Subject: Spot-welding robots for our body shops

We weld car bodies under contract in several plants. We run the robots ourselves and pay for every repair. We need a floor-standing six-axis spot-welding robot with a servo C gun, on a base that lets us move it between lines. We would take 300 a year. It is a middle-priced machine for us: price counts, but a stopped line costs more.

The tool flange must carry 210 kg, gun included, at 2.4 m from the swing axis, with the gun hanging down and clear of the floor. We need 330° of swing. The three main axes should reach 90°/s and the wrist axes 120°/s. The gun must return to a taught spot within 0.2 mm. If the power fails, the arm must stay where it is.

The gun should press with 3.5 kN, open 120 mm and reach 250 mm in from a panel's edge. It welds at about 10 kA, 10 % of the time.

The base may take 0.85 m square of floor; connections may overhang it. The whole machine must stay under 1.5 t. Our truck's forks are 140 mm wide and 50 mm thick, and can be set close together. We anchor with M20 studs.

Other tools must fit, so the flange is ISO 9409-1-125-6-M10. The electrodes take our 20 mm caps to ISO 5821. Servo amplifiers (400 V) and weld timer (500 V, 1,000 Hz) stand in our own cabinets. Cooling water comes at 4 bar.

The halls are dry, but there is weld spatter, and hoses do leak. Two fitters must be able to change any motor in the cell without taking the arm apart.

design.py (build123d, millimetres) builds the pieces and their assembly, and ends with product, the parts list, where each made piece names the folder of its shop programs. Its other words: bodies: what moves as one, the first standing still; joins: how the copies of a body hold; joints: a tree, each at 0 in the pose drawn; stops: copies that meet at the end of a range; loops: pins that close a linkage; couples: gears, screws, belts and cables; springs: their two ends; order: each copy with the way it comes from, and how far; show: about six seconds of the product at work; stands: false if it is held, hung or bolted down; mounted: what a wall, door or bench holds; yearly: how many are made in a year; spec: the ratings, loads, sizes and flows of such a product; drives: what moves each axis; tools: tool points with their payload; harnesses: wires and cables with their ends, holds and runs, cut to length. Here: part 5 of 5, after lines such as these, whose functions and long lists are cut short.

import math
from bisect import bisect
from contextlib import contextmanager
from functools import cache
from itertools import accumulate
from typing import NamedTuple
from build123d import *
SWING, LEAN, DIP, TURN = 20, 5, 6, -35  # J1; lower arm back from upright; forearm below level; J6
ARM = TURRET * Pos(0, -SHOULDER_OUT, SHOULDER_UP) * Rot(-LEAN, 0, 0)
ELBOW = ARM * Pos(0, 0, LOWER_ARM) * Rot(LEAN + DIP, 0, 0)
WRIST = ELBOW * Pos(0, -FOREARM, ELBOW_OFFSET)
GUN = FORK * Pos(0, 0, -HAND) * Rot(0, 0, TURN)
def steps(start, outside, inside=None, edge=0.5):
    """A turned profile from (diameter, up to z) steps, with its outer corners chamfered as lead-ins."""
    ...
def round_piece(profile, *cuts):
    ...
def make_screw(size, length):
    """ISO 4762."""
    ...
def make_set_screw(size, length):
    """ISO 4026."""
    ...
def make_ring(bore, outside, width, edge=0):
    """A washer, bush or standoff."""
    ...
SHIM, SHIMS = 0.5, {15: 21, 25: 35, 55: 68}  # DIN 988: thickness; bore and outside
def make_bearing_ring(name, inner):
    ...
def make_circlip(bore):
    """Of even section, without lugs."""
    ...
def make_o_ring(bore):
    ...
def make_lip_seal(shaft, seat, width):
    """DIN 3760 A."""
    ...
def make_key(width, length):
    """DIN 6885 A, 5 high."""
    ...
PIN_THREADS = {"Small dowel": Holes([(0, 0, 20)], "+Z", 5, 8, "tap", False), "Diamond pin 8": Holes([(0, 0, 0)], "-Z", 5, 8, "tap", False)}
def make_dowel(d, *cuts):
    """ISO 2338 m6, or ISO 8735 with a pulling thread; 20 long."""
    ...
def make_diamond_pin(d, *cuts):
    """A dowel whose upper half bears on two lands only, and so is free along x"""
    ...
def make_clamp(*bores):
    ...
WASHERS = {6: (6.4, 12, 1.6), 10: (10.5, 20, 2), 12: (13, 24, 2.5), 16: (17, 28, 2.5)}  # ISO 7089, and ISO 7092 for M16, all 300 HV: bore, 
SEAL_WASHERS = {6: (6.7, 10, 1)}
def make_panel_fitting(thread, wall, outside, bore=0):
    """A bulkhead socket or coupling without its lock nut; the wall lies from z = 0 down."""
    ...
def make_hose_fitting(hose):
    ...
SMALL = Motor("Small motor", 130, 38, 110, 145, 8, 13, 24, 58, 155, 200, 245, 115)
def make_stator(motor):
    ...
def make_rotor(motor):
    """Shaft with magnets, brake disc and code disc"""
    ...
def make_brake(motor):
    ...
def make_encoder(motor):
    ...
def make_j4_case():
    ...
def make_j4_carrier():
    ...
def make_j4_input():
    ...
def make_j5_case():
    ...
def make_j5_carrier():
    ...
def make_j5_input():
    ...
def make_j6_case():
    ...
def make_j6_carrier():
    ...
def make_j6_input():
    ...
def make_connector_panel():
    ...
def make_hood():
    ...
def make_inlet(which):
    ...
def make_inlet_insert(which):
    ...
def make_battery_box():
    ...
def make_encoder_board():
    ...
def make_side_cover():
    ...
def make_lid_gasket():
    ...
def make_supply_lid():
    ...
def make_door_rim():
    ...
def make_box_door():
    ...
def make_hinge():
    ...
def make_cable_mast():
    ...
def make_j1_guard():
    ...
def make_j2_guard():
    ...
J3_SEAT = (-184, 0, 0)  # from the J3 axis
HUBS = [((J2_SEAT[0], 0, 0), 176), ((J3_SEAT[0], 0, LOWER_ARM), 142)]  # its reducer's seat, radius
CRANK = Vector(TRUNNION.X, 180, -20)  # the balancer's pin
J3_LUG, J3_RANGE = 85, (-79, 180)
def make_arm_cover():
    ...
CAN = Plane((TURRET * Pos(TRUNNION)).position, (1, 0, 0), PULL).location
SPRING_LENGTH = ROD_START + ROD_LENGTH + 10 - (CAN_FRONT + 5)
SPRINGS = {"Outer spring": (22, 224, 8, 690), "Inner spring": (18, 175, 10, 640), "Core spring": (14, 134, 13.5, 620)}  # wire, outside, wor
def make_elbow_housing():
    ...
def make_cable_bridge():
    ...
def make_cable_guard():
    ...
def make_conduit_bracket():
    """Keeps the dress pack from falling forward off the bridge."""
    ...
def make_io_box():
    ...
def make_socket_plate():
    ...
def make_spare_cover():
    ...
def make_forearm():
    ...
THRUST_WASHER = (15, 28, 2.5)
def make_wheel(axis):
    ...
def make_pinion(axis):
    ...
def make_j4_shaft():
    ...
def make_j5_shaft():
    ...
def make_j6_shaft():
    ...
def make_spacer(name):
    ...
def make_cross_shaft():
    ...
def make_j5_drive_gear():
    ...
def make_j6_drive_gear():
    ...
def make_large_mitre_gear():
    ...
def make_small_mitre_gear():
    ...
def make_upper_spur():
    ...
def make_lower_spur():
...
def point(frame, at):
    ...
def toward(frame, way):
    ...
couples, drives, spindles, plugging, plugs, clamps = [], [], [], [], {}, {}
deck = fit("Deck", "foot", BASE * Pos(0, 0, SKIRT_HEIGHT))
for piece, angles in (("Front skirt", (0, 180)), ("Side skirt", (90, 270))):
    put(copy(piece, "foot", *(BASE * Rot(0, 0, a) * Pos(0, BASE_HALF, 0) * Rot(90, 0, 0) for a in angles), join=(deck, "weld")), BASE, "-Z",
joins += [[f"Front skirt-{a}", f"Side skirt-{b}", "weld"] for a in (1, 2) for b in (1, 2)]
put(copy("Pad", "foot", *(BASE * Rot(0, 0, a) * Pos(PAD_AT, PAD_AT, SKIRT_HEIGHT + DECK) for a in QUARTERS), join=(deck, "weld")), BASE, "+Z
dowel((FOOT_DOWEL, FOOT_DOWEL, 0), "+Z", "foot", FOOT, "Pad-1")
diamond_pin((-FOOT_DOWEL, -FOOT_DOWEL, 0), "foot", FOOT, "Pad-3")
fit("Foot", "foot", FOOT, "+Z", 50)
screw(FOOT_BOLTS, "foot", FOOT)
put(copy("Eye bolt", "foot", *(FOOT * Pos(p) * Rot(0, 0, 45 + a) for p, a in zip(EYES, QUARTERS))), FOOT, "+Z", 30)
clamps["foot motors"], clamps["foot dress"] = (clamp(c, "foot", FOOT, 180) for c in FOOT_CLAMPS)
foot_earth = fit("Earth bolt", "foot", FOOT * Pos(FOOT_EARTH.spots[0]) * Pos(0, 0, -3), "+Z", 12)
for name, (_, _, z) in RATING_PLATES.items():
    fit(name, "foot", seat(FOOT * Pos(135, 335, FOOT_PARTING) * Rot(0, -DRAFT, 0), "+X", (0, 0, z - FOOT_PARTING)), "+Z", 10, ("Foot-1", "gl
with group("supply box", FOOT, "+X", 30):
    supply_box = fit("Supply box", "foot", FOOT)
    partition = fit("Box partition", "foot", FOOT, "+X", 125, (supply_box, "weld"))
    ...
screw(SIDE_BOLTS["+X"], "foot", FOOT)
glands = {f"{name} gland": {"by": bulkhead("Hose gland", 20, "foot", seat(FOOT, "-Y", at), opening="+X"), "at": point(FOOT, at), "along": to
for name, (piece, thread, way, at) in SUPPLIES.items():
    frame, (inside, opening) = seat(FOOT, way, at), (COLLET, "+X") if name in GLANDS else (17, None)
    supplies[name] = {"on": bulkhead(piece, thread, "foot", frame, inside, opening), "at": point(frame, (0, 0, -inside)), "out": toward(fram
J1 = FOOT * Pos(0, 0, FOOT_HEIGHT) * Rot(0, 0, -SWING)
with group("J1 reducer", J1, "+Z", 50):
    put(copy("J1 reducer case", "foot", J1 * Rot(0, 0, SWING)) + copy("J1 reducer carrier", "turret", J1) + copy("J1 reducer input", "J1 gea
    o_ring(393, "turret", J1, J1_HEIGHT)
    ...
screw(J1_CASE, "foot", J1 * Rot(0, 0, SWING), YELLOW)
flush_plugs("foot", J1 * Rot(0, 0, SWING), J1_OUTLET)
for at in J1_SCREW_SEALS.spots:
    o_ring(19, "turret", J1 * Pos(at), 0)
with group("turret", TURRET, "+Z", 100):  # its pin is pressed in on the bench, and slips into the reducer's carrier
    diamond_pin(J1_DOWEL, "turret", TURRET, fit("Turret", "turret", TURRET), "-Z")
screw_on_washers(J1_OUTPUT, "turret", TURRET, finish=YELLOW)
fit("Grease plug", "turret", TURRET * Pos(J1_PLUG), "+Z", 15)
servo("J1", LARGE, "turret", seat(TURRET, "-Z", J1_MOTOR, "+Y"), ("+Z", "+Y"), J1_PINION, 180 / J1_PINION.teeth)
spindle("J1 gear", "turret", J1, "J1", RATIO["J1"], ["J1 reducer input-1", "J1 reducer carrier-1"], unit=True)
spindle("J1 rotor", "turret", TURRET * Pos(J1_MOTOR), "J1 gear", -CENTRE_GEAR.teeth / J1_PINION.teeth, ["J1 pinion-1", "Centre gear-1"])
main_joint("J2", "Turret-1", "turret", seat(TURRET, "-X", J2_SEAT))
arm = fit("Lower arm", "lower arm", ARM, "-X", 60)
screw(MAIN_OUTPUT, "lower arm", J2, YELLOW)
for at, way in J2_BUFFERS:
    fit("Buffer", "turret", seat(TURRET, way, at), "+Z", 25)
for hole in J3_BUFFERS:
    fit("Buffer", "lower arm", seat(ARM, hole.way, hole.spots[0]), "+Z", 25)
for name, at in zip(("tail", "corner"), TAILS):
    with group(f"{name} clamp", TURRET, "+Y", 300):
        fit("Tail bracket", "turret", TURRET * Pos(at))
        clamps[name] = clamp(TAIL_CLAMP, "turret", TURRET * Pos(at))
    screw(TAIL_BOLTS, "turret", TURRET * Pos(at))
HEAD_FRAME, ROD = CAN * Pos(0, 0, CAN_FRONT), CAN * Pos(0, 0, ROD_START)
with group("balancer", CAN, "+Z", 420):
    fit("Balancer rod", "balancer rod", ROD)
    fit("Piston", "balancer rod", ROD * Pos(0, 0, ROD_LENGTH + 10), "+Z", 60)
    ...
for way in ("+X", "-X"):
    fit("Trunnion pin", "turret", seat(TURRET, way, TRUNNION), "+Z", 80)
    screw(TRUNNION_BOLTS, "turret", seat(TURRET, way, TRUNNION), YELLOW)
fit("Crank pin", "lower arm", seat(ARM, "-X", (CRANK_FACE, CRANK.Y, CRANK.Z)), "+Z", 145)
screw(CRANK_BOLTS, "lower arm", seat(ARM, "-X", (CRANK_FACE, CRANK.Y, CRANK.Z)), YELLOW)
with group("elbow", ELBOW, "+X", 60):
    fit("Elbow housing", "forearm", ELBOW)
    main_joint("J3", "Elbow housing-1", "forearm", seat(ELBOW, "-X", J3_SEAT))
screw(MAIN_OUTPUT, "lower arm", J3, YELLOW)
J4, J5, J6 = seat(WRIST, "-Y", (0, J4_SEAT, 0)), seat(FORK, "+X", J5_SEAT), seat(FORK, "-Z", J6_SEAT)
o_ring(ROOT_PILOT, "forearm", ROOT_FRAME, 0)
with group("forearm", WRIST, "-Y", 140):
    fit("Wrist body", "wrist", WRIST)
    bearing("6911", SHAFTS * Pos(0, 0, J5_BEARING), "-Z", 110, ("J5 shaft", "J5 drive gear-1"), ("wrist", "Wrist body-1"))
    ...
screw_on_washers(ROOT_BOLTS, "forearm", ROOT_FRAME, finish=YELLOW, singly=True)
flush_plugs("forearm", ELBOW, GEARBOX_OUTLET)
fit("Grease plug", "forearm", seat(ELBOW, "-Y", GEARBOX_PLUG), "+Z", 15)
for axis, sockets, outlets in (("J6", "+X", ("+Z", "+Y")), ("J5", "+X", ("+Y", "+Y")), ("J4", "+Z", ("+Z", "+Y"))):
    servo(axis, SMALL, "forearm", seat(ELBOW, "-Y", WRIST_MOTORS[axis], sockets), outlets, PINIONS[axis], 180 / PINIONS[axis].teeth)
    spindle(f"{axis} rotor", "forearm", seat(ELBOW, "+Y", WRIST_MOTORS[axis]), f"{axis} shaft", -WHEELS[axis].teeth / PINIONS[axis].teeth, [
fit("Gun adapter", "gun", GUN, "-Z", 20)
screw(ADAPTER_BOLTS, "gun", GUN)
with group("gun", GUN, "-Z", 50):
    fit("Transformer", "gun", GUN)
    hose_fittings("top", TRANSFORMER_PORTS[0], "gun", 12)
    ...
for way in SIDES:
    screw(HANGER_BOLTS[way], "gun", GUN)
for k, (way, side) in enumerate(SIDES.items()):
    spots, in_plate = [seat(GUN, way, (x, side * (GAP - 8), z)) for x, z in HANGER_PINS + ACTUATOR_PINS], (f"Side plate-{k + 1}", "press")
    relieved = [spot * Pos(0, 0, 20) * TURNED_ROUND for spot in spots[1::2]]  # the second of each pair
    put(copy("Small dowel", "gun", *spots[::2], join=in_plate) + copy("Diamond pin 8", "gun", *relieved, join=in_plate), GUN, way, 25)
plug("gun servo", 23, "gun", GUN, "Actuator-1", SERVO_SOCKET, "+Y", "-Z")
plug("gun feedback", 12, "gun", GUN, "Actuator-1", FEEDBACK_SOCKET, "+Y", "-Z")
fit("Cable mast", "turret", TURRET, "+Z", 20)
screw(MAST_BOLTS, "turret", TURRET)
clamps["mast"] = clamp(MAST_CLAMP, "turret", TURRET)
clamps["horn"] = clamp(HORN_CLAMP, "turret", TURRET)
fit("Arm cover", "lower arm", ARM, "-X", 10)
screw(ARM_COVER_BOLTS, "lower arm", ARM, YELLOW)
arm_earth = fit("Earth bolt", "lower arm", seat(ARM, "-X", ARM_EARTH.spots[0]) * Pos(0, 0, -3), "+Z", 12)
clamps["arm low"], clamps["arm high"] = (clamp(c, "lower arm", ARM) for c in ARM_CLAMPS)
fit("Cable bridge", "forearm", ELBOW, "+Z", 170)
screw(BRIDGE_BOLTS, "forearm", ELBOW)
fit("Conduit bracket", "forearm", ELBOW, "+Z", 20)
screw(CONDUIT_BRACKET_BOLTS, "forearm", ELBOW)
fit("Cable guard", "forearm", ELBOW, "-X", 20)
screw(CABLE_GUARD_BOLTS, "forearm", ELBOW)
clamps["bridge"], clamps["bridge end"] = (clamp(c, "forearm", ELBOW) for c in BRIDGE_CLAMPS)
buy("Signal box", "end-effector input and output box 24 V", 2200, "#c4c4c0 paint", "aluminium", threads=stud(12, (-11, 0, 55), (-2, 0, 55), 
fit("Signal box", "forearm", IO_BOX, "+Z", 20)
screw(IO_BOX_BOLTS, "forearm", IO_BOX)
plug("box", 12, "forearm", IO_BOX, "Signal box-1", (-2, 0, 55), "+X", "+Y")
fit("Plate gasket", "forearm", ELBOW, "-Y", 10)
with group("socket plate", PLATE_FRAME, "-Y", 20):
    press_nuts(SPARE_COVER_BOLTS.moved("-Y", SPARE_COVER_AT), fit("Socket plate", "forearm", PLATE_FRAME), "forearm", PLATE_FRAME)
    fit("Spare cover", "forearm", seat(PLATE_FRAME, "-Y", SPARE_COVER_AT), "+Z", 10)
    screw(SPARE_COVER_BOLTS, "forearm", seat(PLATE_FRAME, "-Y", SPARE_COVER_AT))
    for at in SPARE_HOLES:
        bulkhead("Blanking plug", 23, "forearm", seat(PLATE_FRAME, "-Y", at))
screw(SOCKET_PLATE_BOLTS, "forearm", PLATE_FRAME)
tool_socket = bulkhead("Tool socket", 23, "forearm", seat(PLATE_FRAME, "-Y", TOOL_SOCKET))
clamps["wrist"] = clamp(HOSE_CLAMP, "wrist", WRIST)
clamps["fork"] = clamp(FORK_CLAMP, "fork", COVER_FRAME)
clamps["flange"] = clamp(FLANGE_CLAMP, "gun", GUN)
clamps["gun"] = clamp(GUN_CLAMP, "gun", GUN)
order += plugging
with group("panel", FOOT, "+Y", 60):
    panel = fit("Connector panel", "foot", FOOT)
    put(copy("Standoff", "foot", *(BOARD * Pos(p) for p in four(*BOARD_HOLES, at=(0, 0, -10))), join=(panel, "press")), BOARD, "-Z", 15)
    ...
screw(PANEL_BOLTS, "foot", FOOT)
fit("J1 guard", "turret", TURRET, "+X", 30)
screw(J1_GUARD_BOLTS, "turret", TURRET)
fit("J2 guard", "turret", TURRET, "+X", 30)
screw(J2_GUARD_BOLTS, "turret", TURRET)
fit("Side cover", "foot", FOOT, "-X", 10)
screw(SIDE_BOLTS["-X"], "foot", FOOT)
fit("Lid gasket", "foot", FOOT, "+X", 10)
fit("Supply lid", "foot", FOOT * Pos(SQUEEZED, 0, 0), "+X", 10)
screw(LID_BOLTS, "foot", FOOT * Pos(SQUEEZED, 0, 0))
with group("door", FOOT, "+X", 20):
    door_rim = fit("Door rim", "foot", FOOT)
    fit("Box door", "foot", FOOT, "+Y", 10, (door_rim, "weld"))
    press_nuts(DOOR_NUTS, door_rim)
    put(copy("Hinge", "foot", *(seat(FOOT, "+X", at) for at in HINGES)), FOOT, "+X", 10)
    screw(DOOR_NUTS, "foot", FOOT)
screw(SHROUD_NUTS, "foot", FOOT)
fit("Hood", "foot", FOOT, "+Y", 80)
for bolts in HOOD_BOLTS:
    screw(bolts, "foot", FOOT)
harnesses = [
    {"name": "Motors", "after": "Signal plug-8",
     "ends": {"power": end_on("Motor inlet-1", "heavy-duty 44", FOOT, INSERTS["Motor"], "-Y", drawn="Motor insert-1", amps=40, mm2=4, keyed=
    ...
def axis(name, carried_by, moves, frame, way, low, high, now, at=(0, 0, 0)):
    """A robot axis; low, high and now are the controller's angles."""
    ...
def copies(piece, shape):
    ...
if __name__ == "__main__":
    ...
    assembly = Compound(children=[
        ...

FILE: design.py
        *copies("Elbow housing", make_elbow_housing()),  # Elbow housing
        *copies("O ring 150x3", make_o_ring(150)),  # O ring 150x3
        *copies("Wrist body", make_wrist_body()),  # Wrist body
        *copies("Bearing 6911 inner", make_bearing_ring("6911", True)),  # Bearing 6911 inner
        *copies("Bearing 6911 outer", make_bearing_ring("6911", False)),  # Bearing 6911 outer
        *copies("Circlip 80", make_circlip(80)),  # Circlip 80
        *copies("J4 reducer case", make_j4_case()),  # J4 reducer case
        *copies("J4 reducer carrier", make_j4_carrier()),  # J4 reducer carrier
        *copies("J4 reducer input", make_j4_input()),  # J4 reducer input
        *copies("O ring 143x3", make_o_ring(143)),  # O ring 143x3
        *copies("Painted washer M10", make_ring(*WASHERS[10])),  # Painted washer M10
        *copies("J5 drive gear", make_j5_drive_gear()),  # J5 drive gear
        *copies("Bearing 32905 inner", make_bearing_ring("32905", True)),  # Bearing 32905 inner
        *copies("Bearing 32905 outer", make_bearing_ring("32905", False)),  # Bearing 32905 outer
        *copies("Cup spacer", make_spacer("Cup spacer")),  # Cup spacer
        *copies("Cone spacer", make_spacer("Cone spacer")),  # Cone spacer
        *copies("Shim 25", make_ring(25, SHIMS[25], SHIM)),  # Shim 25
        *copies("J6 drive gear", make_j6_drive_gear()),  # J6 drive gear
        *copies("J6 shaft", make_j6_shaft()),  # J6 shaft
        *copies("Thrust washer", make_ring(*THRUST_WASHER)),  # Thrust washer
        *copies("Key 5x32", make_key(5, 32)),  # Key 5x32
        *copies("End washer M5", make_ring(5.5, 22, 3)),  # End washer M5
        *copies("J5 shaft", make_j5_shaft()),  # J5 shaft
        *copies("Key 8x20", make_key(8, 20)),  # Key 8x20
        *copies("Shim 55", make_ring(55, SHIMS[55], SHIM)),  # Shim 55
        *copies("J4 shaft", make_j4_shaft()),  # J4 shaft
        *copies("Forearm", make_forearm()),  # Forearm
        *copies("Lip seal 58", make_lip_seal(58, 80, 8)),  # Lip seal 58
        *copies("Hose arm", make_hose_arm()),  # Hose arm
        *copies("Bearing 6009 inner", make_bearing_ring("6009", True)),  # Bearing 6009 inner
        *copies("Bearing 6009 outer", make_bearing_ring("6009", False)),  # Bearing 6009 outer
        *copies("Circlip 75", make_circlip(75)),  # Circlip 75
        *copies("J4 wheel", make_wheel("J4")),  # J4 wheel
        *copies("Bearing 6006 inner", make_bearing_ring("6006", True)),  # Bearing 6006 inner
        *copies("Bearing 6006 outer", make_bearing_ring("6006", False)),  # Bearing 6006 outer
        *copies("J5 wheel", make_wheel("J5")),  # J5 wheel
        *copies("Bearing 6302 inner", make_bearing_ring("6302", True)),  # Bearing 6302 inner
        *copies("Bearing 6302 outer", make_bearing_ring("6302", False)),  # Bearing 6302 outer
        *copies("J6 wheel", make_wheel("J6")),  # J6 wheel
        *copies("Cap gasket", make_cap_gasket()),  # Cap gasket
        *copies("Wrist cap", make_wrist_cap()),  # Wrist cap
        *copies("Fork", make_fork()),  # Fork
        *copies("J5 reducer case", make_j5_case()),  # J5 reducer case
        *copies("J5 reducer carrier", make_j5_carrier()),  # J5 reducer carrier
        *copies("J5 reducer input", make_j5_input()),  # J5 reducer input
        *copies("Large mitre gear", make_large_mitre_gear()),  # Large mitre gear
        *copies("O ring 175x3", make_o_ring(175)),  # O ring 175x3
        *copies("J5 cover", make_j5_cover()),  # J5 cover
        *copies("Lip seal 80", make_lip_seal(80, 100, 7)),  # Lip seal 80
        *copies("Bearing 6817 inner", make_bearing_ring("6817", True)),  # Bearing 6817 inner
        *copies("Bearing 6817 outer", make_bearing_ring("6817", False)),  # Bearing 6817 outer
        *copies("Upper sleeve", make_upper_sleeve()),  # Upper sleeve
        *copies("O ring 47x3", make_o_ring(47)),  # O ring 47x3
        *copies("Bearing 30202 inner", make_bearing_ring("30202", True)),  # Bearing 30202 inner
        *copies("Bearing 30202 outer", make_bearing_ring("30202", False)),  # Bearing 30202 outer
        *copies("Cross spacer", make_spacer("Cross spacer")),  # Cross spacer
        *copies("Shim 15", make_ring(15, SHIMS[15], SHIM)),  # Shim 15
        *copies("Cross shaft", make_cross_shaft()),  # Cross shaft
        *copies("Seal washer M6", make_ring(*SEAL_WASHERS[6])),  # Seal washer M6
        *copies("Upper spur", make_upper_spur()),  # Upper spur
        *copies("Lower sleeve", make_lower_sleeve()),  # Lower sleeve
        *copies("Lower spur", make_lower_spur()),  # Lower spur
        *copies("Cover gasket", make_cover_gasket()),  # Cover gasket
        *copies("Gear cover", make_gear_cover()),  # Gear cover
        *copies("J6 reducer case", make_j6_case()),  # J6 reducer case
        *copies("J6 reducer carrier", make_j6_carrier()),  # J6 reducer carrier
        *copies("J6 reducer input", make_j6_input()),  # J6 reducer input
        *copies("O ring 151x3", make_o_ring(151)),  # O ring 151x3
        *copies("Small mitre gear", make_small_mitre_gear()),  # Small mitre gear
        *copies("Tool flange", make_tool_flange()),  # Tool flange
        *copies("Painted washer M12", make_ring(*WASHERS[12])),  # Painted washer M12
        *copies("Small motor stator", make_stator(SMALL)),  # Small motor stator
        *copies("Small motor rotor", make_rotor(SMALL)),  # Small motor rotor
        *copies("Small motor brake", make_brake(SMALL)),  # Small motor brake
        *copies("Small motor encoder", make_encoder(SMALL)),  # Small motor encoder
        *copies("O ring 115x3", make_o_ring(115)),  # O ring 115x3
        *copies("J6 pinion", make_pinion("J6")),  # J6 pinion
        *copies("J5 pinion", make_pinion("J5")),  # J5 pinion
        *copies("J4 pinion", make_pinion("J4")),  # J4 pinion
        *copies("Gun adapter", make_gun_adapter()),  # Gun adapter
        *copies("Transformer", make_transformer()),  # Transformer
        *copies("Hose fitting 12", make_hose_fitting(12)),  # Hose fitting 12
        *copies("Hose fitting 8", make_hose_fitting(8)),  # Hose fitting 8
        *copies("Shunt bar", make_shunt_bar()),  # Shunt bar
        *copies("Shunt fixed end", make_shunt_end(0)),  # Shunt fixed end
        *copies("Shunt foils", make_shunt_foils()),  # Shunt foils
        *copies("Shunt moving end", make_shunt_end(1)),  # Shunt moving end

        *copies("Fixed arm", make_fixed_arm()),  # Fixed arm
        *copies("Arm pin", make_arm_pin()),  # Arm pin
        *copies("Arm dowel", make_arm_dowel()),  # Arm dowel
        *copies("Fixed holder", make_fixed_holder()),  # Fixed holder
        *copies("Lower lance", make_lance(LOWER_LENGTH)),  # Lower lance
        *copies("Lower electrode", make_lower_electrode()),  # Lower electrode
        *copies("Cap", make_cap()),  # Cap
        *copies("Upper strip", make_strip("Upper strip")),  # Upper strip
        *copies("Lower strip", make_strip("Lower strip")),  # Lower strip
        *copies("Tip guard", make_tip_guard()),  # Tip guard
        *copies("Hose clip", make_hose_clip()),  # Hose clip
        *copies("Arm link", make_arm_link()),  # Arm link
        *copies("Arm spacer", make_arm_spacer()),  # Arm spacer
        *copies("Side plate", make_side_plate()),  # Side plate
        *copies("Clamp pad", make_clamp_pad()),  # Clamp pad
        *copies("Washer M12", make_ring(*WASHERS[12])),  # Washer M12
        *copies("Stay", make_stay()),  # Stay
        *copies("Actuator", make_actuator()),  # Actuator
        *copies("Actuator encoder", make_actuator_encoder()),  # Actuator encoder
        *copies("Actuator rod", make_actuator_rod()),  # Actuator rod
        *copies("Rod insulator", make_rod_insulator()),  # Rod insulator
        *copies("Moving holder", make_moving_holder()),  # Moving holder
        *copies("Upper lance", make_lance(UPPER_LENGTH)),  # Upper lance
        *copies("Upper electrode", make_upper_electrode()),  # Upper electrode
        *copies("Washer M6", make_ring(*WASHERS[6])),  # Washer M6
        *copies("Small dowel", make_dowel(8, PIN_THREADS["Small dowel"])),  # Small dowel
        *copies("Diamond pin 8", make_diamond_pin(8, PIN_THREADS["Diamond pin 8"])),  # Diamond pin 8
        *copies("Cable mast", make_cable_mast()),  # Cable mast
        *copies("Arm cover", make_arm_cover()),  # Arm cover
        *copies("Cable bridge", make_cable_bridge()),  # Cable bridge
        *copies("Conduit bracket", make_conduit_bracket()),  # Conduit bracket
        *copies("Cable guard", make_cable_guard()),  # Cable guard
        *copies("Cable clamp 44 and 27", make_clamp(44, 27)),  # Cable clamp 44 and 27
        *copies("Signal box", make_io_box()),  # Signal box
        *copies("Plate gasket", make_plate_gasket()),  # Plate gasket
        *copies("Socket plate", make_socket_plate()),  # Socket plate
        *copies("Spare cover", make_spare_cover()),  # Spare cover
        *copies("Blanking plug", round_piece(steps(-17, [(23, 0), (34, 4)], edge=1))),  # Blanking plug
        *copies("Tool socket", make_panel_fitting(23, 3, 20)),  # Tool socket
        *copies("Cable clamp 44", make_clamp(44)),  # Cable clamp 44
        *copies("Connector panel", make_connector_panel()),  # Connector panel
        *copies("Standoff", make_ring(3, 4.28, 10)),  # Standoff
        *copies("Encoder board", make_encoder_board()),  # Encoder board
        *copies("Motor inlet", make_inlet("Motor")),  # Motor inlet
        *copies("Motor insert", make_inlet_insert("Motor")),  # Motor insert
        *copies("Signal inlet", make_inlet("Signal")),  # Signal inlet
        *copies("Signal insert", make_inlet_insert("Signal")),  # Signal insert
        *copies("Battery box", make_battery_box()),  # Battery box
        *copies("J1 guard", make_j1_guard()),  # J1 guard
        *copies("J2 guard", make_j2_guard()),  # J2 guard
        *copies("Side cover", make_side_cover()),  # Side cover
        *copies("Lid gasket", make_lid_gasket()),  # Lid gasket
        *copies("Supply lid", make_supply_lid()),  # Supply lid
        *copies("Door rim", make_door_rim()),  # Door rim
        *copies("Box door", make_box_door()),  # Box door
        *copies("Hinge", make_hinge()),  # Hinge
        *copies("Hood", make_hood()),  # Hood
        *copies("Screw M20x60", make_screw(20, 60)),  # Screw M20x60
        *copies("Screw M6x65", make_screw(6, 65)),  # Screw M6x65
        *copies("Screw M8x16", make_screw(8, 16)),  # Screw M8x16
        *copies("Screw M8x25", make_screw(8, 25)),  # Screw M8x25
        *copies("Screw M6x20", make_screw(6, 20)),  # Screw M6x20
        *copies("Painted screw M14x60", make_screw(14, 60)),  # Painted screw M14x60
        *copies("Painted screw M16x65", make_screw(16, 65)),  # Painted screw M16x65
        *copies("Screw M8x40", make_screw(8, 40)),  # Screw M8x40
        *copies("Screw M12x35", make_screw(12, 35)),  # Screw M12x35
        *copies("Screw M12x45", make_screw(12, 45)),  # Screw M12x45
        *copies("Painted screw M16x55", make_screw(16, 55)),  # Painted screw M16x55
        *copies("Screw M10x25", make_screw(10, 25)),  # Screw M10x25
        *copies("Painted screw M10x40", make_screw(10, 40)),  # Painted screw M10x40
        *copies("Painted screw M6x12", make_screw(6, 12)),  # Painted screw M6x12
        *copies("Painted screw M10x30", make_screw(10, 30)),  # Painted screw M10x30
        *copies("Painted screw M8x20", make_screw(8, 20)),  # Painted screw M8x20
        *copies("Painted screw M10x35", make_screw(10, 35)),  # Painted screw M10x35
        *copies("Screw M5x45", make_screw(5, 45)),  # Screw M5x45
        *copies("Set screw M6x10", make_set_screw(6, 10)),  # Set screw M6x10
        *copies("Screw M8x55", make_screw(8, 55)),  # Screw M8x55
        *copies("Painted screw M5x12", make_screw(5, 12)),  # Painted screw M5x12
        *copies("Screw M10x70", make_screw(10, 70)),  # Screw M10x70
        *copies("Painted screw M8x45", make_screw(8, 45)),  # Painted screw M8x45
        *copies("Screw M6x50", make_screw(6, 50)),  # Screw M6x50
        *copies("Screw M5x12", make_screw(5, 12)),  # Screw M5x12
        *copies("Screw M6x16", make_screw(6, 16)),  # Screw M6x16
        *copies("Painted screw M6x20", make_screw(6, 20)),  # Painted screw M6x20
        *copies("Set screw M4x6", make_set_screw(4, 6)),  # Set screw M4x6
        *copies("Screw M10x30", make_screw(10, 30)),  # Screw M10x30
        *copies("Painted screw M12x45", make_screw(12, 45)),  # Painted screw M12x45
        *copies("Screw M8x20", make_screw(8, 20)),  # Screw M8x20
        *copies("Screw M8x30", make_screw(8, 30)),  # Screw M8x30
        *copies("Screw M8x70", make_screw(8, 70)),  # Screw M8x70
        *copies("Screw M10x50", make_screw(10, 50)),  # Screw M10x50
        *copies("Screw M10x35", make_screw(10, 35)),  # Screw M10x35
        *copies("Screw M4x10", make_screw(4, 10)),  # Screw M4x10
        *copies("Screw M6x12", make_screw(6, 12)),  # Screw M6x12
        *copies("Screw M12x90", make_screw(12, 90)),  # Screw M12x90
        *copies("Screw M6x40", make_screw(6, 40)),  # Screw M6x40
        *copies("Screw M8x80", make_screw(8, 80)),  # Screw M8x80
        *copies("Screw M5x8", make_screw(5, 8)),  # Screw M5x8
        *copies("Screw M3x6", make_screw(3, 6)),  # Screw M3x6
    ])

GUN_KG = 98
product = {
    "name": "Six-axis spot-welding robot with servo C gun",
    "yearly": 300,
    "pieces": pieces,
    "bodies": bodies,
    "joins": joins,
    "joints": [
        axis("J1", "foot", "turret", J1, "+Z", -185, 185, -SWING, (0, 0, 40)),
        axis("J2", "turret", "lower arm", ARM, "+X", -60, 76, -LEAN, HUBS[0][0]),
        axis("J3", "lower arm", "forearm", ELBOW, "-X", *J3_RANGE, -LEAN - DIP, J3_SEAT),
        axis("J4", "forearm", "wrist", J4, "+Z", -360, 360, 0),
        axis("J5", "wrist", "fork", WRIST, "-X", -125, 125, DIP - 90),
        axis("J6", "fork", "gun", J6, "-Z", -360, 360, TURN),
        {"name": "gun", "type": "slide", "on": "gun", "moves": "electrode", "at": point(GUN, (TIP_X, 0, -480)), "axis": toward(GUN, "-Z"), "range": [-OPENING, UPPER_TIP - LOWER_TIP]},
        {"name": "balancer", "type": "hinge", "on": "turret", "moves": "balancer", "at": list(CAN.position), "axis": [1, 0, 0], "range": [-22, 22]},
        {"name": "balancer rod", "type": "slide", "on": "balancer", "moves": "balancer rod", "at": list(HEAD_FRAME.position), "axis": toward(CAN, "-Z"), "range": [-2, 179]},
        *spindles,
    ],
    "loops": [{"between": ["balancer rod", "lower arm"], "at": point(ARM, CRANK), "axis": [1, 0, 0]}],
    "couples": couples,
    "stops": [{"joint": "gun", "at": UPPER_TIP - LOWER_TIP, "between": ["Cap-2", "Cap-1"]}],
    "springs": [{"copy": f"{name}-1", "from": ["balancer", point(HEAD_FRAME, (0, 0, 5))], "to": ["balancer rod", point(HEAD_FRAME, (0, 0, 5 + SPRING_LENGTH))]} for name in SPRINGS]
    + [{"copy": "Shunt foils-1", "from": ["gun", point(GUN, (SHUNT_ENDS[0] + SHUNT_THICK / 2, 0, SHUNT_ROOT))], "to": ["electrode", point(GUN, (SHUNT_ENDS[1] - SHUNT_THICK / 2, 0, SHUNT_ROOT))]}],
    "drives": [*sorted(drives, key=lambda drive: drive["joint"]), {"joint": "gun", "by": ["Actuator-1", "Actuator rod-1"], "rated": 4000, "peak": 5000, "speed": 250, "brake": True}],
    "tools": [{"on": "Tool flange-1", "at": list(GUN.position), "payload_kg": 210 - GUN_KG}],  # rated 210 kg, less the gun that is drawn
    "harnesses": harnesses,
    "order": order,
    "show": [
        {"move": {"J1": 45, "J2": 25, "J3": 20, "J5": 5, "J6": 35, "gun": -OPENING}, "seconds": 1.4},
        {"move": {"gun": 45}, "seconds": 0.6},
        {"move": {"gun": -40}, "seconds": 0.4},
        {"move": {"J1": -25, "J2": 15, "J3": 25, "J4": 40, "J5": 50, "J6": -45}, "seconds": 1.4},
        {"move": {"gun": 45}, "seconds": 0.5},
        {"move": {"gun": -40}, "seconds": 0.4},
        {"move": {"J1": 0, "J2": 0, "J3": 0, "J4": 0, "J5": 0, "J6": 0, "gun": 0}, "seconds": 1.3},
    ],
    "stands": False,
    "mounted": ["Front skirt-1", "Front skirt-2", "Side skirt-1", "Side skirt-2"],  # eight anchor studs through the deck, which belong to the floor, hold the skirts down
    "spec": {
        "grams": (1090 + GUN_KG + 115) * 1000,  # the arm, with estimates for gun and transport base
        "volts": 400,
        "mates": [["Tool flange-1", "PCD 125"]],
        "flows": [{"of": "water", "bar": 4, "in": point(GUN, ways[3].spots[1] - Vector(0, 15, 0)), "out": point(GUN, ways[3].spots[0] - Vector(0, 15, 0)), "bore": 1} for ways in (MOVING_WATER, FIXED_WATER)],
    },
}
